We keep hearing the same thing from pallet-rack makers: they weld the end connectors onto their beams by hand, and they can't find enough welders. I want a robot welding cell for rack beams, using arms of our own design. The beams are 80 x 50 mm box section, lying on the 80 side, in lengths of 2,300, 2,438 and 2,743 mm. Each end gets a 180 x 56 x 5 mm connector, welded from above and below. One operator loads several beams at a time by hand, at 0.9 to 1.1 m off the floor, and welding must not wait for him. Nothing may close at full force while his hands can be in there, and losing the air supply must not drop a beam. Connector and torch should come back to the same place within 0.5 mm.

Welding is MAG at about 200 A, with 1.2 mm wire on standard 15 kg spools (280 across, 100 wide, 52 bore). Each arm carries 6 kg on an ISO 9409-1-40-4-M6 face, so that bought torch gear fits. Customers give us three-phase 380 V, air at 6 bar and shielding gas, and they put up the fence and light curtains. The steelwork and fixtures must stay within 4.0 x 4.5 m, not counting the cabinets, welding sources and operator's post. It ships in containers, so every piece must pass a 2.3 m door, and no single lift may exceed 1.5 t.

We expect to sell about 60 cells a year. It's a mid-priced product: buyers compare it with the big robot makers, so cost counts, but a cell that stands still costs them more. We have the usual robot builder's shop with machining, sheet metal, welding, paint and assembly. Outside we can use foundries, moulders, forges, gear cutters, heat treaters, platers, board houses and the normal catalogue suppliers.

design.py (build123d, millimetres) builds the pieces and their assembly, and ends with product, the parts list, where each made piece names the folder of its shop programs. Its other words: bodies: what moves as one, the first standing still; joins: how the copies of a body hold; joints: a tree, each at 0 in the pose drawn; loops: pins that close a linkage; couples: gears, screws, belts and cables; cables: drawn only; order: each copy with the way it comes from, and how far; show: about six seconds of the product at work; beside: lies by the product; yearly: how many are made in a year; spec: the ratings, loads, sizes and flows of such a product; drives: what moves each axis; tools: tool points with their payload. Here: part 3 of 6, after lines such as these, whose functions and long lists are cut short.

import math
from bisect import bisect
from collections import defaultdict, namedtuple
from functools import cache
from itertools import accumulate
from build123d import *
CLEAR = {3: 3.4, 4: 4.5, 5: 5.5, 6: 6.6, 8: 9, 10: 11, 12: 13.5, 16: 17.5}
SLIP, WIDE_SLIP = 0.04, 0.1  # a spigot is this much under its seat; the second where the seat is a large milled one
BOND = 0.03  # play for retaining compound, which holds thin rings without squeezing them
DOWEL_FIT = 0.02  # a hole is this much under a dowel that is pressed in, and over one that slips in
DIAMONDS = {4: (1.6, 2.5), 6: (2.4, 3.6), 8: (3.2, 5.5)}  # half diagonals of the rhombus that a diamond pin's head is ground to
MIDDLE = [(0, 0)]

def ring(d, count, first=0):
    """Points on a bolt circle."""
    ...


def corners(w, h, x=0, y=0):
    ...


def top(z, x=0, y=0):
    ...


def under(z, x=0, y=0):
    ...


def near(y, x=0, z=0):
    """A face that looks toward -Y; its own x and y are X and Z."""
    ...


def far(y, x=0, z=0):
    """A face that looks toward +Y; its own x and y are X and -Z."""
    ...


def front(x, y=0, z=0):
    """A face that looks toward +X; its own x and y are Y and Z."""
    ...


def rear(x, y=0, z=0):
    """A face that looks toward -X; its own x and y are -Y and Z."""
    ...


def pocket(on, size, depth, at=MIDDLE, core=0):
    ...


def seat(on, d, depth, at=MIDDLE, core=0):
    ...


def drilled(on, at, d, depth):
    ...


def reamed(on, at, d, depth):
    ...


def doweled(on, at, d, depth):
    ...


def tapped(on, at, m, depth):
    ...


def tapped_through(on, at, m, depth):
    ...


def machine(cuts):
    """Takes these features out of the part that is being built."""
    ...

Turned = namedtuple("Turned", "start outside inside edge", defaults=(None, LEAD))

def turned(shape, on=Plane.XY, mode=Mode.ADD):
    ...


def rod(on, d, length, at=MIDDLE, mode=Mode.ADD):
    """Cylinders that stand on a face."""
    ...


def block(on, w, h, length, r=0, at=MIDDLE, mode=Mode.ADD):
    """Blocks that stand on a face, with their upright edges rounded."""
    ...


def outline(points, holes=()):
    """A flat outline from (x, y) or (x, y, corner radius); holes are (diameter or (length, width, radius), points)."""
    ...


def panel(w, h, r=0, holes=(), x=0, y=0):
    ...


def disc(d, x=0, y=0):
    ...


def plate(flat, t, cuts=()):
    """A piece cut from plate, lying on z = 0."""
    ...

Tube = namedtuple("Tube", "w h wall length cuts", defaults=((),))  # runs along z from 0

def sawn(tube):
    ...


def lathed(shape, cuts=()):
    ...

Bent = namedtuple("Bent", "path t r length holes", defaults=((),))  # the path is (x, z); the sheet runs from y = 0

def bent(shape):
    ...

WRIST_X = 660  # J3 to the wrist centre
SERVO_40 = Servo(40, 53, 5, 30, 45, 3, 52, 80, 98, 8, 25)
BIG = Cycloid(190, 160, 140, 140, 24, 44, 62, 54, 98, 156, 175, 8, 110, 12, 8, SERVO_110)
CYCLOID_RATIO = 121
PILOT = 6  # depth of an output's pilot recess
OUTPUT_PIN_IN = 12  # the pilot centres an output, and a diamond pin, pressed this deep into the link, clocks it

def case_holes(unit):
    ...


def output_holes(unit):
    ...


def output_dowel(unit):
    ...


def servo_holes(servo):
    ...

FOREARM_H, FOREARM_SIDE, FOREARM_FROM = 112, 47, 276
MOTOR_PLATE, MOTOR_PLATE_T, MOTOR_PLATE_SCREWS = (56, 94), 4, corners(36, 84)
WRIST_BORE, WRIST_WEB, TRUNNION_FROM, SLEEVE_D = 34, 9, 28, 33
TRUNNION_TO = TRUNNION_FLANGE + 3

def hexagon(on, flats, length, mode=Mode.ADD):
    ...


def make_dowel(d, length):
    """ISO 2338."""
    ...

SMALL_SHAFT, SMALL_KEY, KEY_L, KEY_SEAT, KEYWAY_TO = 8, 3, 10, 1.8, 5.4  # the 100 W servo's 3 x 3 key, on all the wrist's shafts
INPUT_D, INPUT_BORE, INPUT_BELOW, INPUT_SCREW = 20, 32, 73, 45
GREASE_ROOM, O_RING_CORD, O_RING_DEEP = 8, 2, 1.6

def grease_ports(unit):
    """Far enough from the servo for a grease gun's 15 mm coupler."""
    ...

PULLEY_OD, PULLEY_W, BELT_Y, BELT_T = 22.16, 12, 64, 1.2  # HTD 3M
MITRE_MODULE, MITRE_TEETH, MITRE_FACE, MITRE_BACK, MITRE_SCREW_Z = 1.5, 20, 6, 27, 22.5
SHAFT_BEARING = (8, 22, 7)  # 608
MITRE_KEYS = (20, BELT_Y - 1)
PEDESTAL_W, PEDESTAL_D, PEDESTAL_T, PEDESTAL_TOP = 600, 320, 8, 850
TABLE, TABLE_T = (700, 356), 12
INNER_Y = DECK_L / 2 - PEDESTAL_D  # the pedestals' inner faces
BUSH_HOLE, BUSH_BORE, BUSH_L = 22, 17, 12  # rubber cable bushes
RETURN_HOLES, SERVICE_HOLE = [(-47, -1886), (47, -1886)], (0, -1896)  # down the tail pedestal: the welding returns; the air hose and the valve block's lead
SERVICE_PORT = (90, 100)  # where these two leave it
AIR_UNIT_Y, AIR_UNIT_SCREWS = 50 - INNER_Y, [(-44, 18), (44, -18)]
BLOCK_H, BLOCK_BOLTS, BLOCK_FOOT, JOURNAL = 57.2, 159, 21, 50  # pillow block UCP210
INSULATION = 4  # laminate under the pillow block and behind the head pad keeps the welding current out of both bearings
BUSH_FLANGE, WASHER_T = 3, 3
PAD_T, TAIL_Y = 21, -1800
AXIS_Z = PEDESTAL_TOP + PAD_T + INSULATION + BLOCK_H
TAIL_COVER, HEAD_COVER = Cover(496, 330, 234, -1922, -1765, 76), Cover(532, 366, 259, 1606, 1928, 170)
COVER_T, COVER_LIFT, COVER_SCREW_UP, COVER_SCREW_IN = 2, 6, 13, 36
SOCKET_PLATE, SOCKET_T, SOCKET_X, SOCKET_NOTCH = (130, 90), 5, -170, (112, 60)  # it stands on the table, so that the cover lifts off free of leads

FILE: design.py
MOTOR_SOCKETS, SOCKET_EARTH = [(30, 42), (-30, 42)], (0, 74)  # M22 for power and M16 for the encoder, so that neither takes the other's plug
SOCKET_FLAT = panel(*SOCKET_PLATE, 0, [(22.4, MOTOR_SOCKETS[:1]), (16.4, MOTOR_SOCKETS[1:])], y=SOCKET_PLATE[1] / 2)
SOCKET_CUTS = [tapped_through(top(SOCKET_T), [SOCKET_EARTH], 5, SOCKET_T)]
HEADSTOCK_T, HEADSTOCK_SEAT, HEADSTOCK_W, HEADSTOCK_DOWN, HEADSTOCK_UP = 25, 23, 260, 250, 112
ZERO_PIN = (105, 0)  # an 8 mm pin goes through headstock and faceplate when the fixture is level
OUTPUT_Y = INNER_Y - HEADSTOCK_SEAT - BIG.seat
BLOCK_HOLES = [(-BLOCK_BOLTS / 2, 0), (BLOCK_BOLTS / 2, 0)]
TABLE_Y = INNER_Y + TABLE[1] / 2
TABLE_FLAT = panel(*TABLE, 18, [(BUSH_HOLE, [(x, y + TABLE_Y) for x, y in (*RETURN_HOLES, SERVICE_HOLE)])])
PAD_L, PAD_Y = TAIL_COVER.y1 - TAIL_COVER.y0 - 2 * COVER_T - 4, (TAIL_COVER.y0 + TAIL_COVER.y1) / 2
PAD_W = TAIL_COVER.w - 2 * COVER_T
BRUSH_Y, BRUSH_W, BRUSH_FOOT, BRUSH_AXIS = TAIL_Y - 56, 40, 10, INSULATION + BLOCK_H
BRUSH_HOLES = [(-74, 0), (74, 0)]
BRUSH_SCREWS = [(x, BRUSH_Y - PAD_Y) for x, _ in BRUSH_HOLES]
BRUSH_TERMINALS = tapped(near(-BRUSH_W / 2), [(x, BRUSH_AXIS) for x, _ in RETURN_HOLES], 10, 16)
PAD_NOTCH = (132, 47)  # round the table's cable bushes
PAD_FLAT = outline([(-PAD_W / 2, -PAD_L / 2, 2), (-PAD_NOTCH[0] / 2, -PAD_L / 2), (-PAD_NOTCH[0] / 2, PAD_NOTCH[1] - PAD_L / 2, 12), (PAD_NOTCH[0] / 2, PAD_NOTCH[1] - PAD_L / 2, 12),
                    (PAD_NOTCH[0] / 2, -PAD_L / 2), (PAD_W / 2, -PAD_L / 2, 2), (PAD_W / 2, PAD_L / 2, 2), (-PAD_W / 2, PAD_L / 2, 2)])
INSULATOR, INSULATOR_CUTS = (214, 62), [drilled(top(INSULATION), BLOCK_HOLES, CLEAR[16], INSULATION)]
PAD_CUTS = [tapped_through(top(PAD_T), [(x, TAIL_Y - PAD_Y) for x, _ in BLOCK_HOLES], 16, PAD_T), tapped_through(top(PAD_T), BRUSH_SCREWS, 8, PAD_T),
            *[tapped(side, [(k * (TAIL_COVER.y1 - PAD_Y - COVER_SCREW_IN), COVER_SCREW_UP) for k in (-1, 1)], 6, 13) for side in (front(PAD_W / 2), rear(-PAD_W / 2))]]
CLEAT, CLEAT_L = 20, HEAD_COVER.y1 - HEAD_COVER.y0 - 30
CLEAT_CUTS = [tapped_through(front(CLEAT / 2, COVER_SCREW_UP - CLEAT / 2, CLEAT_L / 2), [(0, k * (CLEAT_L / 2 + 15 - COVER_SCREW_IN)) for k in (-1, 1)], 6, CLEAT)]
HEADSTOCK_HOLDS = drilled(top(HEADSTOCK_T), corners(216, 140, 0, -155), 9, HEADSTOCK_T)  # tooling holes
HEADSTOCK_FLAT = outline([(-HEADSTOCK_W / 2, -HEADSTOCK_DOWN, 6), (HEADSTOCK_W / 2, -HEADSTOCK_DOWN, 6), (HEADSTOCK_W / 2, HEADSTOCK_UP, 100), (-HEADSTOCK_W / 2, HEADSTOCK_UP, 100)])
HEADSTOCK_CUTS = [pocket(top(HEADSTOCK_T), BIG.od + 2, HEADSTOCK_T - HEADSTOCK_SEAT, core=BIG.cup - 8), seat(top(HEADSTOCK_SEAT), BIG.cup, HEADSTOCK_SEAT + 0.5, core=BIG.cup - 8),
                  tapped_through(top(HEADSTOCK_SEAT), case_holes(BIG), BIG.screw, HEADSTOCK_SEAT), reamed(top(HEADSTOCK_T), [ZERO_PIN], 8, HEADSTOCK_T)]


def cover_path(cover):
    slope = (cover.w - cover.flat) / 2
    return [(-cover.w / 2, cover.high), (-cover.w / 2, slope), (-cover.flat / 2, 0), (cover.flat / 2, 0), (cover.w / 2, slope), (cover.w / 2, cover.high)]


def cover_wrap(cover):
    """Upside down: the roof lies on z = 0."""
    length, z = cover.y1 - cover.y0, cover.high + COVER_LIFT - COVER_SCREW_UP
    ys = (COVER_SCREW_IN, length - COVER_SCREW_IN)
    return Bent(cover_path(cover), COVER_T, 3, length, [drilled(front(cover.w / 2), [(y, z) for y in ys], CLEAR[6], COVER_T), drilled(rear(-cover.w / 2), [(-y, z) for y in ys], CLEAR[6], COVER_T)])


def cover_end(cover, arch, notch=None):
    """y = 0 is the lower edge."""
    w, high, flat = cover.w / 2 - COVER_T, cover.high - COVER_T, cover.flat / 2 - COVER_T * math.tan(math.pi / 8)
    rise = AXIS_Z - PEDESTAL_TOP - COVER_LIFT + arch / 2
    gate = [(-arch / 2, 0), (-arch / 2, rise, arch / 2 - 1), (arch / 2, rise, arch / 2 - 1), (arch / 2, 0)] if arch else []
    if notch:
        left, right = SOCKET_X - notch[0] / 2, SOCKET_X + notch[0] / 2
        gate = [(left, 0), (left, notch[1], 8), (right, notch[1], 8), (right, 0)]
    return outline([(-w, 0), *gate, (w, 0), (w, high - w + flat, 3), (flat, high, 3), (-flat, high, 3), (-w, high - w + flat, 3)])


def make_table():
    return plate(TABLE_FLAT, TABLE_T)


def make_bearing_pad():
    return plate(PAD_FLAT, PAD_T, PAD_CUTS)


def make_block_insulator():
    return plate(panel(*INSULATOR), INSULATION, INSULATOR_CUTS)


def make_cleat():
    return plate(panel(CLEAT, CLEAT), CLEAT_L, CLEAT_CUTS)


def make_headstock():
    return plate(HEADSTOCK_FLAT, HEADSTOCK_T, [HEADSTOCK_HOLDS, *HEADSTOCK_CUTS])


def make_cover_wrap(cover):
    return bent(cover_wrap(cover))


def make_cover_end(cover, arch=0, notch=None):
    return plate(cover_end(cover, arch, notch), COVER_T)


def make_socket_plate():
    return plate(SOCKET_FLAT, SOCKET_T, SOCKET_CUTS)


def make_panel_socket(m):
    """z = 0 is the panel's face."""
    return lathed(Turned(-48, [(m - 2, -16), (m, 0), (m + 8, 4), (m + 1, 20)], [(0, 8), (m - 3, 20)]))


def make_pillow_block():
    """The shaft lies along y."""
    with BuildPart() as housing:
        extrude(panel(206, 60, 14, [((25, 20, 9.9), BLOCK_HOLES)]), BLOCK_FOOT)
        rod(near(19, 0, BLOCK_H), 114, 38)
        block(top(BLOCK_FOOT), 116, 30, 26, 4)
        rod(near(30, 0, BLOCK_H), 62.6, 60, mode=Mode.SUBTRACT)
    return housing.part


RING_SCREWS = [Plane((Rot(0, 0, a) * front(JOURNAL / 2 + 10, 0, 24.5).location)) for a in (30, 150)]  # a fine thread as sold
RING_TAPS = [tapped_through(on, MIDDLE, 10, 11) for on in RING_SCREWS]


def make_block_ring():
    return lathed(Turned(-19, [(62.5, 32.6)], [(JOURNAL, 32.6)]), RING_TAPS)


AIR_PORT_Z, AIR_LEAD_Z = SERVICE_PORT[1], 132


def make_air_unit():
    with BuildPart() as regulator:
        extrude(panel(110, 60, 4, [(CLEAR[6], AIR_UNIT_SCREWS)]), 4)
        turned(Turned(4, [(48, 80), (56, 120), (36, 150)], edge=2))
        rod(front(-40, 0, AIR_PORT_Z), 16, 80)
        rod(far(20, 0, AIR_PORT_Z), 36, 22)  # gauge
        block(top(AIR_PORT_Z - 12, 28), 24, 22, 60, 3)  # dump valve with its coil and terminals
        rod(far(11, 28, AIR_LEAD_Z), 12, 14)  # M12 socket for the controller's lead
    return regulator.part

def make_earth_brush():
    """Two sprung copper-graphite shoes, bedded to the journal, in one holder; x = 0 is the journal's axis."""
    with BuildPart() as holder:
        extrude(panel(168, BRUSH_W, 3, [(CLEAR[8], BRUSH_HOLES)]), BRUSH_FOOT)
        block(top(BRUSH_FOOT), 126, BRUSH_W, 12, 3)
        block(top(BRUSH_FOOT), 32, BRUSH_W, BRUSH_AXIS + 14, 3, [(x, 0) for x, _ in RETURN_HOLES])
        block(front(-35, 0, BRUSH_AXIS), 32, 36, 70)
        rod(near(BRUSH_W / 2, 0, BRUSH_AXIS), JOURNAL, BRUSH_W, mode=Mode.SUBTRACT)
        machine([BRUSH_TERMINALS])
    return holder.part


# ================================================================ CELL: fixture
# Its origin is on the turning axis. A clamp row is drawn with +x away from the aisle and z = 0 on top of its bar.
FRAME_W, FRAME_H, FRAME_TUBE, FRAME_WALL, FRAME_FROM = 810, 120, 60, 4, -1555
HEAD_PAD_T, FACEPLATE_D, FACEPLATE_T = 18, 230, 31
FRAME_TO = OUTPUT_Y - FACEPLATE_T - INSULATION - HEAD_PAD_T
RAIL_X, RAIL_W, RAIL_T = (FRAME_W - FRAME_TUBE) / 2, 44, 12
RUNGS = [-1105 + 680 * k for k in range(4)]
PUSHER_ROW, CLAMP_ROWS, STOP_ROW = -1520, (-1025, -585, -80, 400, 760), 1410
BAR_L, BAR_W, BAR_T, LEG_T, LEG_H = 856, 70, 20, 20, 128
BAR_TOP = FRAME_H / 2 + RAIL_T + BAR_T
BAR_SCREWS = [(-RAIL_X, -24), (RAIL_X, 24)]
BEAM_W, BEAM_H, BEAM_LENGTHS = 80, 50, (2743, 2438, 2300)  # the work; the rails have holes for the stop row at each length
END_PLATE = (180, 56, 5)  # the connector that is welded on each end of a beam
BEAM_PITCH, FIRST_BEAM = 260, -280
BEAMS = [FIRST_BEAM + k * BEAM_PITCH for k in range(3)]
SIDE_TUBE = Tube(FRAME_TUBE, FRAME_H, FRAME_WALL, FRAME_TO - FRAME_FROM - 2 * FRAME_TUBE)
END_TUBE, RUNG_TUBE = Tube(FRAME_TUBE, FRAME_H, FRAME_WALL, FRAME_W), Tube(FRAME_TUBE, FRAME_TUBE, FRAME_WALL, FRAME_W - 2 * FRAME_TUBE)
RAIL_FROM, RAIL_L = FRAME_FROM - 4, FRAME_TO - FRAME_FROM - 10
STOP_ROWS = [STOP_ROW + length - BEAM_LENGTHS[0] for length in BEAM_LENGTHS]
# The rails are ground, reamed and tapped in one set-up on the welded frame. Each row stands on a round pin and a diamond pin, so that all side stops lie in line
ROW_PINS, ROW_PIN_OUT = [(-RAIL_X, 0), (RAIL_X, 0)], 8
RAIL_ROWS = [RAIL_FROM - y for y in (PUSHER_ROW, *CLAMP_ROWS, *STOP_ROWS)]
RAIL_CUTS = [tapped_through(far(RAIL_T / 2), [(0, y - k) for y in RAIL_ROWS for _, k in BAR_SCREWS], 10, RAIL_T),
             doweled(far(RAIL_T / 2), [(0, y) for y in RAIL_ROWS], 8 + DOWEL_FIT, ROW_PIN_OUT + 1)]
TAIL_PAD, TAIL_PAD_T, TAIL_FLANGE_T, TAIL_BOLTS = (200, 104), 18, 16, ring(86, 6)
TAIL_PILOT, TAIL_BORE, HEAD_PILOT = 60, 20, BIG.out_pcd + 24  # both pads are faced and bored in line after welding; air and signals come through the tail's bore
TAIL_FACE, TAIL_END = FRAME_FROM - TAIL_PAD_T, BRUSH_Y - 17
TAIL_PAD_FLAT = panel(*TAIL_PAD, 4, [(TAIL_BORE + 4, MIDDLE)])
TAIL_PAD_CUTS = [seat(top(TAIL_PAD_T), TAIL_PILOT, 5, core=TAIL_BORE + 4), tapped_through(top(TAIL_PAD_T), TAIL_BOLTS, 10, TAIL_PAD_T)]
TAIL_SHAFT = Turned(-4, [(TAIL_PILOT - SLIP, 0), (106, TAIL_FLANGE_T), (60, TAIL_FACE - TAIL_Y - 24), (JOURNAL - SLIP / 2, TAIL_FACE - TAIL_END)], edge=1)
TAIL_SHAFT_CUTS = [drilled(top(TAIL_FLANGE_T), TAIL_BOLTS, CLEAR[10], TAIL_FLANGE_T), *[drilled(end, MIDDLE, TAIL_BORE, 160) for end in (top(TAIL_FACE - TAIL_END), under(TAIL_SHAFT.start))]]
VALVE_BLOCK, VALVE_BLOCK_SCREWS = (180, 80, 50), [(-102, 0), (102, 0)]  # width, height, depth
FRAME_SCREWS = tapped_through(near(-FRAME_H / 2, 0, FRAME_W / 2), [(-16, k * (RAIL_X + 8)) for k in (-1, 1)], 10, FRAME_WALL)  # they shut the tube's drains
TAIL_TUBE = END_TUBE._replace(cuts=[drilled(front(FRAME_TUBE / 2, 0, FRAME_W / 2), MIDDLE, TAIL_BORE + 4, FRAME_TUBE + 8),
                                    tapped_through(front(FRAME_TUBE / 2, 0, FRAME_W / 2), [(0, x) for x, _ in VALVE_BLOCK_SCREWS], 6, FRAME_WALL), FRAME_SCREWS])
HEAD_BOLTS = [p for p in ring(200, 6) if abs(p[1]) > 1]  # each is drawn to 20 kN: 41 MPa under its bush's flange
# Two dowels in laminate bushes carry the drive's torque: 8.2 kN each at 1500 N m, which is 28 MPa on the laminate
HEAD_DOWELS, HEAD_DOWEL, HEAD_DOWEL_L, DOWEL_BUSH_D, HEAD_FLANGE_D = ring(184, 2, 90), 16, 40, 24, 30
DOWEL_BUSH = Turned(1 - HEAD_PAD_T, [(DOWEL_BUSH_D - BOND, 0), (HEAD_FLANGE_D, BUSH_FLANGE)], [(HEAD_DOWEL + SLIP, BUSH_FLANGE)])
PULL_TAP = [tapped(top(0), MIDDLE, 8, 16)]
HEAD_PAD_W = 148
HEAD_PAD_FLAT = (disc(FACEPLATE_D) & panel(HEAD_PAD_W, 2 * FACEPLATE_D)).face()
HEAD_PAD_CUTS = [seat(top(HEAD_PAD_T), HEAD_PILOT, 6), drilled(top(HEAD_PAD_T), HEAD_BOLTS, 16.5, HEAD_PAD_T), reamed(top(HEAD_PAD_T), HEAD_DOWELS, DOWEL_BUSH_D, HEAD_PAD_T)]
HEAD_INSULATOR = Turned(-5, [(HEAD_PILOT - WIDE_SLIP, 0), (FACEPLATE_D + 4, INSULATION), (HEAD_PILOT - WIDE_SLIP, INSULATION + 5)], [(100, INSULATION + 5)])
HEAD_INSULATOR_CUTS = [drilled(top(INSULATION), HEAD_BOLTS, CLEAR[12], INSULATION + 3), drilled(top(INSULATION), HEAD_DOWELS, HEAD_DOWEL + 0.5, INSULATION + 3)]
FACEPLATE_SINK = 18
FACEPLATE = Turned(-PILOT, [(FACEPLATE_D, FACEPLATE_T)], [(BIG.output, 0), (0, FACEPLATE_T - FACEPLATE_SINK), (HEAD_PILOT, FACEPLATE_T)], 1)
FACEPLATE_CUTS = [drilled(top(FACEPLATE_T - FACEPLATE_SINK), output_holes(BIG), CLEAR[12], FACEPLATE_T - FACEPLATE_SINK), tapped(top(FACEPLATE_T), HEAD_BOLTS, 12, 26),
                  reamed(under(0), output_dowel(BIG), 8 - DOWEL_FIT, FACEPLATE_T - FACEPLATE_SINK), reamed(top(FACEPLATE_T), [ZERO_PIN], 8, FACEPLATE_T + PILOT),
                  doweled(top(FACEPLATE_T), HEAD_DOWELS, HEAD_DOWEL - DOWEL_FIT, HEAD_DOWEL_L - HEAD_PAD_T - INSULATION + 2)]


def make_side_tube():
    return sawn(SIDE_TUBE)


def make_end_tube():
    return sawn(END_TUBE)


def make_tail_tube():
    return sawn(TAIL_TUBE)


def make_rung():
    return sawn(RUNG_TUBE)


def make_rail():
    return plate(panel(RAIL_W, RAIL_T), RAIL_L, RAIL_CUTS)


def make_tail_pad():
    return plate(TAIL_PAD_FLAT, TAIL_PAD_T, TAIL_PAD_CUTS)


def make_tail_shaft():
    return lathed(TAIL_SHAFT, TAIL_SHAFT_CUTS)


def make_head_pad():
    return plate(HEAD_PAD_FLAT, HEAD_PAD_T, HEAD_PAD_CUTS)


def make_head_insulator():
    return lathed(HEAD_INSULATOR, HEAD_INSULATOR_CUTS)


def make_dowel_bush():
    return lathed(DOWEL_BUSH)


def make_pull_dowel():
    """ISO 8735, with its M8 extractor thread at z = 0."""
    return lathed(Turned(-HEAD_DOWEL_L, [(HEAD_DOWEL, 0)], edge=1), PULL_TAP)


def make_diamond_pin(d, length, head):
    """Its head is relieved along x, and so locates along y only."""
    x, y = DIAMONDS[d]
    with BuildPart() as pin:
        add(make_dowel(d, length))
        with BuildSketch(top(length - head)):
            Circle(d / 2 + 1)
            Polygon((0, -y), (x, 0), (0, y), (-x, 0), align=None, mode=Mode.SUBTRACT)
        extrude(amount=head, mode=Mode.SUBTRACT)
        with BuildSketch(top(length - head)):  # the grinding undercut between shank and head
            Circle(d / 2 + 1)
            Circle(d / 2 - 0.3, mode=Mode.SUBTRACT)
        extrude(amount=1, mode=Mode.SUBTRACT)
    return pin.part


def make_faceplate():
    return lathed(FACEPLATE, FACEPLATE_CUTS)


# ---------------------------------------------------------------- link clamps: x = 0 is the cylinder's axis
BEAM_X = 185
RODS = [x - BEAM_X for x in BEAMS]
TAIL_PIN_Z, LEVER_PIN, CLAMP_STROKE = 86, 40, 50  # as closed
LINK_FOOT = (LEVER_PIN + 7, 50)  # the closed link leans, so that it takes the pad's side thrust and the rod does not
PAD_DROP = TAIL_PIN_Z - BEAM_H + 4
LINK_LENGTH = math.dist(LINK_FOOT, (LEVER_PIN, TAIL_PIN_Z))
LEVER_T, LINK_T, SIDE_PLAY, PIN_PRESS, PIN_RUN = 10, 6, 0.5, 7.98, 8.05  # holes for 8 m6 dowels
PIN_L = 24
MOUNT_Z, MOUNT_T, MOUNT = -62, 8, (74, 56)
WEB_L, WEB_H, WEB_T = 670, 56, 8
STOP_X, STOP, STOP_T = BEAM_X + BEAM_W / 2, (44, 66), 19  # its face is milled on the welded row, from the row's pin holes
CYLINDER_L, NOSE_L, ROD_D, PORT_L = 104 + CLAMP_STROKE, 16, 12, 12
CYLINDER_PORTS = (13 - CYLINDER_L, -13)
SHOE, SHOE_X, SHOE_GROOVE, SHOE_SINK = (38, 20, 15), 175, 3, 6
RAMP_X, RAMP_ANGLE, HEEL_DROP, HEEL_X = 151, 30, 10, 128
LEVER_TIP = SHOE[2] - SHOE_GROOVE - PAD_DROP
SHOE_TOP, SHOE_END = SHOE[2] - PAD_DROP, SHOE_X + SHOE[0] / 2
SHOE_FLAT = outline([(HEEL_X, -PAD_DROP - HEEL_DROP, 1), (RAMP_X - HEEL_DROP / math.tan(math.radians(RAMP_ANGLE)), -PAD_DROP - HEEL_DROP, 2), (RAMP_X, -PAD_DROP, 2),
                     (SHOE_END, -PAD_DROP, 1), (SHOE_END, SHOE_TOP, 1), (HEEL_X, SHOE_TOP, 8)])
SHOE_SOLE = near(-PAD_DROP, SHOE_X, SHOE[1] / 2)
SHOE_CUTS = [pocket(far(SHOE_TOP, (HEEL_X + SHOE_END) / 2, SHOE[1] / 2), (SHOE_END - HEEL_X + 12, LEVER_T + 0.4, 5), SHOE_GROOVE), pocket(SHOE_SOLE, 10, SHOE_SINK),
             drilled(SHOE_SOLE.offset(-SHOE_SINK), MIDDLE, CLEAR[5], SHOE[2] - SHOE_GROOVE - SHOE_SINK)]
LEVER_FLAT = outline([(-9, -9, 8.9), (30, -11), (58, -14, 10), (150, -10, 4), (156, LEVER_TIP, 2), (194, LEVER_TIP, 2), (194, -20, 3), (180, 4, 10), (50, 14, 20), (-9, 9, 8.9)])
LEVER_CUTS = [reamed(top(LEVER_T), [(0, 0), (LEVER_PIN, 0)], PIN_RUN, LEVER_T), tapped(near(LEVER_TIP, SHOE_X, LEVER_T / 2), MIDDLE, 5, 12)]
LINK_FLAT = panel(LINK_LENGTH + 24, 24, 11.5, x=LINK_LENGTH / 2)
LINK_CUTS = [reamed(top(LINK_T), [(0, 0), (LINK_LENGTH, 0)], PIN_PRESS, LINK_T)]
TOE_X = STOP_X - BEAM_W - 4  # the lug's toe only leads the beam in, and leaves room for its width tolerance and bow
LUG_FLAT = outline([(78, 0), (TOE_X, 0), (TOE_X, 6), (TOE_X - 11, 26, 3), (108, 26, 3), (108, 42, 24), (82, 66, 24), (33, 64, 12), (33, 37, 12), (64, 38, 12), (78, 24, 12)])
LUG_CUTS = [reamed(top(LEVER_T), [LINK_FOOT], PIN_RUN, LEVER_T)]
MOUNT_FLAT = panel(*MOUNT, 2, [(22.5, MIDDLE)])
STOP_FLAT = outline([(-STOP[0] / 2, 0), (STOP[0] / 2, 0), (STOP[0] / 2, STOP[1], 8), (-STOP[0] / 2, STOP[1], 8)])

PUSHER, PUSHER_FROM, PUSHER_STROKE, PUSHER_GAUGE, PUSHER_NOSE = (96, 42, 120), -40, 40, 46, (4, 17)  # twin-rod 32 x 40: width, height, length
PUSHER_SCREWS, PUSHER_PORTS, ELBOW_OUT, ELBOW_UP = [(0, -13), (0, 13)], (PUSHER_FROM + 10, PUSHER_FROM + 72), 11, 18
JAW, JAW_T, JAW_Z, JAW_SCREWS = (206, 60), 12, 15, [(-30, 0), (30, 0)]
PUSHER_DOWELS, JAW_DOWELS, DOWEL_OUT = [(-41, -26), (41, 26)], [(-40, 10), (40, 10)], 7  # a round and a diamond pin square the pusher on its bar, and the jaw on the pusher
END_STOP, END_STOP_Z = (204, 72), 22  # on the stop bar's front edge, so that the seam under the beam lies open
NEST_PIN, NEST_PLAY, MAGNET = 6, 0.3, (16, 4.5)  # a connector stands on two pins between two more, and two pot magnets hold it there
NEST_PINS = [(k * x, z) for k in (-1, 1) for x, z in ((70, (BEAM_H - END_PLATE[1] - NEST_PIN) / 2), ((END_PLATE[0] + NEST_PIN + NEST_PLAY) / 2, BEAM_H / 2))]
MAGNETS, MAGNET_SINK = [(-70, BEAM_H / 2), (70, BEAM_H / 2)], MAGNET[1] + 0.1
NEST_CUTS = [reamed(top(JAW_T), NEST_PINS, NEST_PIN - DOWEL_FIT, JAW_T), pocket(top(JAW_T), MAGNET[0] + 0.2, MAGNET_SINK, MAGNETS)]
VALVE_Z, VALVE_SCREWS = -80, [(-23, -23), (23, 23)]
VALVE_BACK = 25  # the hand valve and its leg stand back from the bar's middle, so that the lever clears the tail pedestal
LEG_FLAT, WEB_FLAT, END_STOP_FLAT = panel(BAR_W, LEG_H), panel(WEB_L, WEB_H), panel(*END_STOP, y=END_STOP_Z)
JAW_FLAT, JAW_HOLES = panel(*JAW, 3, y=JAW_Z), [(x, PUSHER[1] / 2) for x, _ in JAW_SCREWS]
JAW_CUTS = [drilled(top(JAW_T), JAW_HOLES, CLEAR[6], JAW_T), pocket(top(JAW_T), 11, 7, JAW_HOLES), *NEST_CUTS,
            reamed(top(JAW_T), [(x, PUSHER[1] / 2 - y) for x, y in JAW_DOWELS], 6 - DOWEL_FIT, JAW_T)]


# Bars run along z, with y upward from their middle. Their dowel holes are reamed after welding.
BAR_FACE, BAR_BACK = [Plane((0, k * BAR_T / 2, BAR_L / 2), (0, 0, 1), (0, k, 0)) for k in (1, -1)]
BAR_CUTS, BAR_DOWELS = [drilled(BAR_FACE, BAR_SCREWS, CLEAR[10], BAR_T)], [doweled(BAR_BACK, ROW_PINS, 8 - DOWEL_FIT, 21 - ROW_PIN_OUT)]
CLAMP_BAR_CUTS = [*BAR_CUTS, drilled(BAR_FACE, [(x, 0) for x in RODS[1:]], 24, BAR_T)]
PUSHER_BAR_CUTS = [*BAR_CUTS, tapped_through(BAR_FACE, [(x, y) for x in BEAMS for _, y in PUSHER_SCREWS], 6, BAR_T)]
PUSHER_BAR_DOWELS = [*BAR_DOWELS, doweled(BAR_FACE, [(beam + x, y) for beam in BEAMS for x, y in PUSHER_DOWELS], 6 - DOWEL_FIT, 17 - DOWEL_OUT)]
LEG_CUTS = [tapped_through(top(LEG_T), [(x, y + VALVE_Z + BAR_T + LEG_H / 2) for x, y in VALVE_SCREWS], 6, LEG_T)]


def make_bar(cuts):
    return plate(panel(BAR_W, BAR_T), BAR_L, cuts)


def make_leg(cuts=()):
    return plate(LEG_FLAT, LEG_T, cuts)


def make_web():
    return plate(WEB_FLAT, WEB_T)


def make_cylinder_mount():
    return plate(MOUNT_FLAT, MOUNT_T)


def make_lug():
    return plate(LUG_FLAT, LEVER_T, LUG_CUTS)


def make_side_stop():
    return plate(STOP_FLAT, STOP_T)


def make_end_stop():
    return plate(END_STOP_FLAT, JAW_T, NEST_CUTS)


def make_magnet():
    return lathed(Turned(0, [MAGNET], edge=0.3))


def make_lever_pad():
    return plate(SHOE_FLAT, SHOE[1], SHOE_CUTS)


def make_lever():
    return plate(LEVER_FLAT, LEVER_T, LEVER_CUTS)


def make_link():
    return plate(LINK_FLAT, LINK_T, LINK_CUTS)


def make_jaw():
    return plate(JAW_FLAT, JAW_T, JAW_CUTS)


PISTON_Z = -28  # the piston's upper face, rod out


def make_clamp_cylinder():
    """z = 0 is the shoulder behind the nose."""
    with BuildPart() as barrel:
        turned(Turned(-CYLINDER_L, [(42, 26 - CYLINDER_L), (38, -26), (42, 0), (22, NOSE_L)], [(0, PISTON_Z - CLAMP_STROKE - 12), (32, PISTON_Z), (ROD_D + 0.1, NOSE_L)]))
        rod(rear(-19), 14, PORT_L + 2, [(0, z) for z in CYLINDER_PORTS])  # push-in tees; the last row has elbows
    return barrel.part


def make_clamp_rod():
    """Piston, rod and fork, run right out; z = 0 is the cylinder's shoulder."""
    pin = TAIL_PIN_Z - MOUNT_Z
    with BuildPart() as piston:
        turned(Turned(PISTON_Z - 12, [(31.9, PISTON_Z), (ROD_D, pin - 23), (20, pin + 10)]))
        block(top(pin - 13), 22, LEVER_T + 2 * SIDE_PLAY, 24, mode=Mode.SUBTRACT)
        rod(near(11, 0, pin), PIN_PRESS, 22, mode=Mode.SUBTRACT)
    return piston.part


def pusher_ports(side):
    """Each side has both ports, and comes with them plugged."""
    return tapped(front(PUSHER[0] / 2) if side > 0 else rear(-PUSHER[0] / 2), [(side * y, PUSHER[1] / 2) for y in PUSHER_PORTS], 5, 4)


def make_port_elbow():
    with BuildPart() as elbow:
        rod(under(0), 5, 3)
        hexagon(top(0), 10, 4)
        turned(Turned(4, [(13, ELBOW_OUT + 7)], edge=1))
        block(far(0, 0, ELBOW_OUT), 20, 11, ELBOW_UP, 5)
    return elbow.part


def make_pusher_body():
    """Lies on z = 0 and pushes toward +y."""
    w, h, length = PUSHER
    bores = [(k * PUSHER_GAUGE / 2, 0) for k in (-1, 1)]
    with BuildPart() as body:
        block(far(PUSHER_FROM, 0, h / 2), w, h, length, 3)
        rod(far(PUSHER_FROM, 0, h / 2), 36, 2, bores, Mode.SUBTRACT)
        rod(far(PUSHER_FROM + 14, 0, h / 2), 32, PUSHER_STROKE + 12, bores, Mode.SUBTRACT)
        rod(far(PUSHER_FROM + 14, 0, h / 2), 16.1, length - 14, bores, Mode.SUBTRACT)
        machine([drilled(top(h), PUSHER_SCREWS, CLEAR[6], h), pocket(top(h), 10.5, 7, PUSHER_SCREWS), pusher_ports(-1), pusher_ports(1),
                 doweled(under(0), [(x, -y) for x, y in PUSHER_DOWELS], 6 + DOWEL_FIT, DOWEL_OUT + 1)])
        block(under(h, 0, PUSHER_FROM + length / 2), 4, length, 2, mode=Mode.SUBTRACT)  # sensor groove
    return body.part


PUSHER_FACE = far(PUSHER_FROM + PUSHER[2] + sum(PUSHER_NOSE), 0, PUSHER[1] / 2)
PUSHER_TAPS = [tapped(PUSHER_FACE, JAW_SCREWS, 6, 13)]


def make_pusher_slide():
    w, h, length = PUSHER
    bores = [(k * PUSHER_GAUGE / 2, 0) for k in (-1, 1)]
    with BuildPart() as slide:
        rod(far(PUSHER_FROM + 14, 0, h / 2), 31.9, 12, bores)
        rod(far(PUSHER_FROM + 14, 0, h / 2), 16, length - 14 + PUSHER_NOSE[0], bores)
        block(PUSHER_FACE.offset(-PUSHER_NOSE[1]), w - 2, h - 2, PUSHER_NOSE[1], 2)
        machine([*PUSHER_TAPS, doweled(PUSHER_FACE, JAW_DOWELS, 6 + DOWEL_FIT, DOWEL_OUT + 1)])
    return slide.part


VALVE_H = 52


def make_hand_valve():
    with BuildPart() as valve:
        extrude(panel(62, 66, 6, [(CLEAR[6], VALVE_SCREWS)]), 26)
        turned(Turned(26, [(36, VALVE_H)], edge=2))
        rod(top(26), 12.1, VALVE_H - 26, mode=Mode.SUBTRACT)
        rod(far(33, 0, 13), 15, PORT_L, [(-16, 0), (16, 0)])  # push-in fittings
        rod(near(-33, 0, 13), 15, PORT_L)
    return valve.part


BLOCK_PORTS = [(24 * k - 48, 9 + 8 * k) for k in range(5)]  # underneath: the pushers' closing line, the hand valve's three, the pushers' opening line
BLOCK_BRANCHES = [(0, -26), (0, -8)]  # on its face: the clamps' closing and opening lines, three hoses each


def make_valve_block():
    """Its back lies on y = 0, where the hose's swivel and the lead's plug are sunk on the turning axis."""
    w, h, deep = VALVE_BLOCK
    with BuildPart() as manifold:
        extrude(far(0) * panel(w + 44, 40, 4, [(CLEAR[6], VALVE_BLOCK_SCREWS)]), 8)
        block(far(0), w, h, deep, 4)
        rod(under(-h / 2), 12, PORT_L / 2, [(x, -y) for x, y in BLOCK_PORTS])
        block(far(deep), 28, 12, PORT_L, 5, [(x, -z) for x, z in BLOCK_BRANCHES])
        rod(far(0), TAIL_BORE + 4, PORT_L, mode=Mode.SUBTRACT)
    return manifold.part


def make_valve_lever():
    with BuildPart() as lever:
        turned(Turned(26, [(12, VALVE_H), (38, VALVE_H + 24)]))
        turned(Turned(0, [(10, 40), (18, 92)], edge=2), near(0, 0, VALVE_H + 13))
    return lever.part


# ================================================================ CELL: button post and welding source
CONSOLE_AT, CONSOLE_Z, CONSOLE_W, CONSOLE_D, CONSOLE_FRONT, CONSOLE_TILT, CONSOLE_T = (1620, 3500), 1200, 380, 230, 118, 18, 2
CONSOLE_BACK = CONSOLE_FRONT + CONSOLE_D * math.tan(math.radians(CONSOLE_TILT))
STAND_T, STAND, STAND_WALL = 10, 60, 5
STAND_GLAND = far(STAND / 2, 0, 70)
STAND_TUBE = Tube(STAND, STAND, STAND_WALL, CONSOLE_Z - STAND_T, [tapped_through(STAND_GLAND, MIDDLE, 20, STAND_WALL)])
STAND_FLAT = panel(360, 360, 20, [(14, corners(300, 300))])
CONSOLE_BOX = Bent([(-CONSOLE_D / 2, CONSOLE_FRONT), (-CONSOLE_D / 2, 0), (CONSOLE_D / 2, 0), (CONSOLE_D / 2, CONSOLE_BACK - 1)], CONSOLE_T, 3, CONSOLE_W,
                   [drilled(top(CONSOLE_T), [(0, CONSOLE_W / 2)], 30, CONSOLE_T)])
CONSOLE_SIDE_T, DESK_T = 8, 3
CONSOLE_SIDE_FLAT = outline([(CONSOLE_T - CONSOLE_D / 2, CONSOLE_T, 3), (CONSOLE_D / 2 - CONSOLE_T, CONSOLE_T, 3),
                             *[(x, CONSOLE_FRONT + (x + CONSOLE_D / 2) * math.tan(math.radians(CONSOLE_TILT))) for x in (CONSOLE_D / 2 - CONSOLE_T, CONSOLE_T - CONSOLE_D / 2)]])
DESK_L = CONSOLE_D / math.cos(math.radians(CONSOLE_TILT))
DESK_GAUGE = 170
DESK_EDGE = Plane(Pos(0, (CONSOLE_FRONT + CONSOLE_BACK) / 2, CONSOLE_SIDE_T / 2) * Rot(0, 0, CONSOLE_TILT) * far(0).location)
CONSOLE_SIDE_CUTS = [tapped(DESK_EDGE, [(-DESK_GAUGE / 2, 0), (DESK_GAUGE / 2, 0)], 4, 11)]
BUTTONS = [(x, y) for y in (-55, 55) for x in (-115, 0, 115)]  # the last is the emergency stop
DESK_SCREWS = corners(CONSOLE_W - CONSOLE_SIDE_T, DESK_GAUGE)
DESK_FLAT = panel(CONSOLE_W + 10, DESK_L, 3, [(22.4, BUTTONS), (CLEAR[4], DESK_SCREWS)])
SOURCE, SOURCE_UNDER, TERMINALS, TERMINAL_L = (590, 760, 890), 110, [(70, 0), (190, 0)], 26  # width, depth, height; plus and minus
SOURCES = {"rear": Pos(1055, 4500, 0), "front": Pos(-1310, 3240, 0)}  # the middle of each front
TERMINAL_FACE = near(0, 0, SOURCE_UNDER + 110)


def make_stand_plate():
    return plate(STAND_FLAT, STAND_T)


def make_stand_tube():
    return sawn(STAND_TUBE)


def make_console_box():
    return bent(CONSOLE_BOX)


def make_console_side():
    return plate(CONSOLE_SIDE_FLAT, CONSOLE_SIDE_T, CONSOLE_SIDE_CUTS)


def make_desk():
    return plate(DESK_FLAT, DESK_T)


def make_button(head, high):
    """For a 22 mm panel hole; z = 0 is the panel's face."""
    return lathed(Turned(-48, [(20, -16), (22, 0), (30, 8), (24, high - 14 if head > 30 else 10), (head, high)], edge=1))


def make_source_case():
    w, d, h = SOURCE
    with BuildPart() as case:
        block(far(0, 0, SOURCE_UNDER + h / 2), w, h, d, 24)
        for x, y in corners(w - 70, d - 140, 0, d / 2):
            rod(front(x - 22, y, 45), 90, 44)
            block(top(60), 56, 70, SOURCE_UNDER - 60, 4, [(x, y)])
        with Locations(near(50, w / 2 - 24, SOURCE_UNDER + h + 22), near(d - 50, 24 - w / 2, SOURCE_UNDER + h + 22)):
            Torus(24, 7)
        block(far(4, 0, SOURCE_UNDER + h / 2), w - 4, h - 4, d - 6, 22, mode=Mode.SUBTRACT)
        block(far(0, 0, SOURCE_UNDER + 300), w - 100, 150, 2, 6, mode=Mode.SUBTRACT)
        rod(TERMINAL_FACE, 44, TERMINAL_L, TERMINALS)
        block(front(-w / 2, d / 2, SOURCE_UNDER + 200), 520, 10, 6, at=[(0, 30 * k) for k in range(-4, 5)], mode=Mode.SUBTRACT)
    return case.part


SOURCE_FASCIA = near(0, 0, SOURCE_UNDER + SOURCE[2] - 226)


def make_source_fascia():
    with BuildPart() as fascia:
        block(SOURCE_FASCIA, SOURCE[0], 452, 40, 34)
        block(SOURCE_FASCIA.offset(20), 470, 210, 20, 10, [(0, 44)], Mode.SUBTRACT)
        block(SOURCE_FASCIA.offset(32), 470, 60, 8, 6, [(0, -110)], Mode.SUBTRACT)
    return fascia.part


def make_source_panel():
    face = SOURCE_FASCIA.offset(26)
    with BuildPart() as controls:
        block(SOURCE_FASCIA.offset(20), 468, 208, 6, 10, [(0, 44)])
        rod(face, 62, 22, [(-172, -8), (-72, -8)])
        block(face, 76, 40, 3, 3, [(-168, 108), (-68, 108)])
        block(face, 170, 140, 3, 4, [(82, 62)])
        rod(face, 24, 8, [(204, 116), (204, 66), (204, -6), *[(x, 58) for x in (-196, -148, -96, -48)]])
    return controls.part


# ================================================================ ASSEMBLY
# Every screw in the arms, drives and turning fixtures gets medium thread locker; grease plugs, drain plugs, the reducers' output faces and the flanges
# of J4's reducer and servo get anaerobic sealant. Grease rooms are filled to nine tenths. "glue" is a retaining compound that lets go with heat.
places, bodies, order = defaultdict(list), defaultdict(list, ground=[]), []
joins, joints, couples, loops, drives, tools, cables, beside = ([] for _ in range(8))
UP, DOWN = top(0), under(0)


def spot(place, *point):
    return [round(v, 3) for v in (place * Pos(*point)).position]


def way(place, *direction):
    return [round(b - a, 5) for a, b in zip(place.position, (place * Pos(*(direction or (0, 0, 1)))).position)]


def seated(frame, on, at=MIDDLE, lift=0):
    return [frame * on.location * Pos(x, y, lift) for x, y in at]


def copies(piece, body, *where):
    names = []
    for place in where:
        places[piece].append(place)
        names.append(f"{piece}-{len(places[piece])}")
    bodies[body] += names
    return names


def join(how, names, *others):
    joins.extend([name, other, how] for name in names for other in others)


def hinge(name, on, place, limits=None, now=0):
    """The body of that name turns about the place's z; limits count from the axis' zero, and "now" is its angle as drawn."""
    joints.append({"name": name, "type": "hinge", "on": on, "moves": name, "at": spot(place, 0, 0, 0), "axis": way(place), **({"range": [v - now for v in limits]} if limits else {})})


def slide(name, on, place, limits, barrel, piston, newtons):
    joints.append({"name": name, "type": "slide", "on": on, "moves": name, "at": spot(place, 0, 0, 0), "axis": way(place), "range": limits})
    drives.append({"joint": name, "by": [barrel, piston], "rated": newtons, "peak": newtons, "speed": 150})


class Bench:
    """Steps of the order; with a name, a group that is built aside."""

    def __init__(self, name=None):
        self.name, self.steps = name, [] if name else order

    def step(self, names, toward=None, travel=0, **more):
        """The pieces come from the +z of the place "toward"."""
        self.steps.append({"put": names, **({"from": way(toward), "travel": travel} if toward else {}), **more})
        return names

    def put(self, piece, body, where, toward=None, travel=0, **more):
        return self.step(copies(piece, body, *(where if isinstance(where, list) else [where])), toward, travel, **more)

    def fit(self, piece, body, frame, on, at=MIDDLE, lift=0, travel=60):
        """Screws, pins and fittings, along the face's normal."""
        where = seated(frame, on, at, lift)
        return self.put(piece, body, where, where[0], travel)

    def screws(self, m, length, body, frame, on, at, lift=0, kind="Screw", sunk=0):
        return self.fit(f"{kind} M{m}x{length}", body, frame, on, at, lift, length + sunk + 3)

    def take(self, group, toward, travel, **more):
        order.append({"group": group.name, "steps": group.steps})
        self.step(["@" + group.name], toward, travel, **more)


def earth(bench, piece, lug, place, body="ground"):
    """A ring terminal under a screw of its own, on a masked spot."""
    bench.put(piece, body, place, place, 10)
    bench.screws(lug.screw, lug.screw + lug.palm, body, place, top(lug.palm), MIDDLE)


def servo(bench, size, body, rotor, place, travel, phase=0):
    stator, brake, encoder = [copies(f"Servo {size} {part}", body, place)[0] for part in ("stator", "brake", "encoder")]
    shaft, = copies(f"Servo {size} rotor", rotor, place * Rot(0, 0, phase))
    bench.step([stator, shaft, brake, encoder], place if travel else None, travel)
    hinge(rotor, body, place)
    return stator, shaft


def bearing(bench, piece, outer_body, inner_body, place, toward, travel):
    return bench.step(copies(f"{piece} outer ring", outer_body, place) + copies(f"{piece} inner ring", inner_body, place), toward, travel)


def output_pin(group, link, body, frame, on, unit):
    """It is pressed into the bare link, on an anvil, and slips into the output, so that the reducer's bearings take no press load."""
    join("press", group.fit("Diamond pin", body, frame, on, output_dowel(unit), -OUTPUT_PIN_IN, OUTPUT_PIN_IN + PILOT + 3), link)


def cycloid_drive(bench, joint, unit, body, output_body, place, turned_to, rated, peak, speed, pipe=0):
    """Reducer, motor cup and servo are built as a cartridge and bolted into the housing; place is the output face, and turned_to the same face on the other link."""
    size, rotor, group = unit.od, f"{joint} rotor", Bench(f"{joint} drive")
    gear_side, face = place * DOWN.location, place * Pos(0, 0, unit.motor_face)
    cup, = group.put(f"Motor cup {size}", body, place)
    join("press", group.put("Lip seal", body, place * Pos(0, 0, unit.end + GREASE_ROOM), gear_side, 45), cup)
    group.put(f"O ring {unit.spigot}", body, place * Pos(0, 0, unit.flange_to + O_RING_DEEP / 2), gear_side, 10)
    case, output, gear = [copies(f"Reducer {size} {part}", owner, at)[0] for part, owner, at in (("case", body, place), ("output", output_body, turned_to), ("input gear", rotor, face))]
    group.step([case, output, gear], gear_side, 60)
    stator, shaft = servo(group, unit.servo.side, body, rotor, face, 50)
    group.screws(unit.servo.screw, 3 * unit.servo.screw + 1, body, face, UP, servo_holes(unit.servo), unit.servo.flange)
    group.fit(f"Screw M6x{INPUT_SCREW}", rotor, face, under(-INPUT_BELOW), travel=80)
    fill, drain = grease_ports(unit)[::1 if pipe else -1]  # a level drive is filled at the top; the upright one drains through the base
    if pipe:
        group.fit("Grease pipe", body, face, UP, [fill], travel=10)
    group.fit("Grease nipple", body, face, UP, [fill], pipe, 10)
    group.screws(6, 6, body, face, UP, [drain], kind="Set screw")
    bench.take(group, gear_side, 280)
    bench.screws(unit.screw, 45 if unit is BIG else 35, body, place, under(unit.flange_from), case_holes(unit), sunk=unit.flange_from + PILOT)
    couples.append({"follows": rotor, "drive": joint, "ratio": -CYCLOID_RATIO, "between": [gear, case if body == joint else output], "unit": True})
    drives.append({"joint": joint, "by": [stator, shaft], "rated": rated, "peak": peak, "speed": speed, "brake": True})
    return face


def wave_drive(bench, joint, size, wave, body, output_body, input_body, place, ratio, toward, phase=0, now=0):
    housing, output, shaft = [copies(f"Strain wave {size} {part}", owner, place * Rot(0, 0, turn))[0] for part, owner, turn in (("housing", body, 0), ("output", output_body, now), ("input", input_body, phase))]
    hinge(input_body, body, place)
    couples.append({"follows": input_body, "drive": joint, "ratio": -ratio, "between": [shaft, output], "unit": True})
    bench.step([housing, output, shaft], toward, 45 if toward else 0)


def on_shaft(bench, piece, body, place, toward, seat_z=0, travel=25):
    """A keyed pulley or gear, and the set screw that bears on its key."""
    name, = bench.put(piece, body, place, toward, travel)
    bench.fit("Set screw M3x4", body, place, front(SMALL_SHAFT / 2 - KEY_SEAT + SMALL_KEY + 4, 0, seat_z), travel=10)
    return name


def mitre_cartridge(piece, body, shaft_body, place, phase=0):
    """A mitre gear on its keyed shaft, which runs in two bearings in that piece."""
    group, inward = Bench(f"{shaft_body} cartridge"), place * DOWN.location
    housing, = group.put(piece, body, place)
    place = place * Rot(0, 0, phase)
    rings = [bearing(group, "Shaft bearing", body, shaft_body, place * Pos(0, 0, z), toward, 12) for z, toward in ((TRUNNION_FROM, inward), (TRUNNION_TO - SHAFT_BEARING[2], place))]
    shaft, = group.put("Mitre shaft", shaft_body, place, inward, 50)
    join("glue", [r[0] for r in rings], housing)
    join("glue", [r[1] for r in rings] + group.put("Parallel key", shaft_body, [place * front(SMALL_SHAFT / 2 - KEY_SEAT, 0, z).location * Rot(0, 0, 90) for z in MITRE_KEYS], place * front(0).location, 5), shaft)
    return group, housing, on_shaft(group, "Mitre gear", shaft_body, place, inward, MITRE_SCREW_Z)


def belt_drive(bench, joint, arm, forearm, side, motor_x, shaft_body, rated, peak, speed, **more):
    """A servo across the forearm on its slotted plate, two pulleys and a belt. Returns the servo's flange."""
    body, rotor, group = f"{arm} J4", f"{joint} rotor", Bench(f"{joint} motor")
    outward = forearm * side.location
    at_motor = outward * Pos(motor_x, 0)
    flange = at_motor * DOWN.location * Rot(0, 0, 90 * side.z_dir.Y)
    group.put("Motor plate", body, at_motor)
    stator, shaft = servo(group, 40, body, rotor, flange, 35)
    group.screws(3, 8, body, flange, UP, servo_holes(SERVO_40), SERVO_40.flange)
    small = on_shaft(group, "Pulley", rotor, flange * Pos(0, 0, FOREARM_SIDE - BELT_Y), outward)
    bench.take(group, outward, 110)
    bench.screws(4, 10, body, at_motor, UP, MOTOR_PLATE_SCREWS, MOTOR_PLATE_T)
    large = on_shaft(bench, "Pulley", shaft_body[0], shaft_body[1], outward)
    belt, = bench.put(f"Belt {joint[-2:]}", body, outward * Pos(WRIST_X, 0, BELT_Y - FOREARM_SIDE), in_place="wound")  # endless: it goes on with the second pulley, and the plate's slots tension it
    couples.append({"follows": rotor, "drive": shaft_body[0], "between": [small, large], "belt": belt})
    drives.append({"joint": joint, "by": [stator, shaft], "rated": rated, "peak": peak, "speed": speed, "brake": True, **more})
    return flange


# J3 ends 4 degrees before the forearm would meet the shoulder housing, and with the feeder guard 8 off the lower arm. With J2 past 40 the controller narrows it further.
# The bare arm's ranges; with the torch hose on, the controller holds J4 and J6 to half a turn each way
ARM_RANGES = ((-170, 170), (-100, 140), (-135, 85), (-200, 200), (-120, 120), (-400, 400))
J4_RATIO, J5_RATIO, J6_RATIO = 50, 80, 50
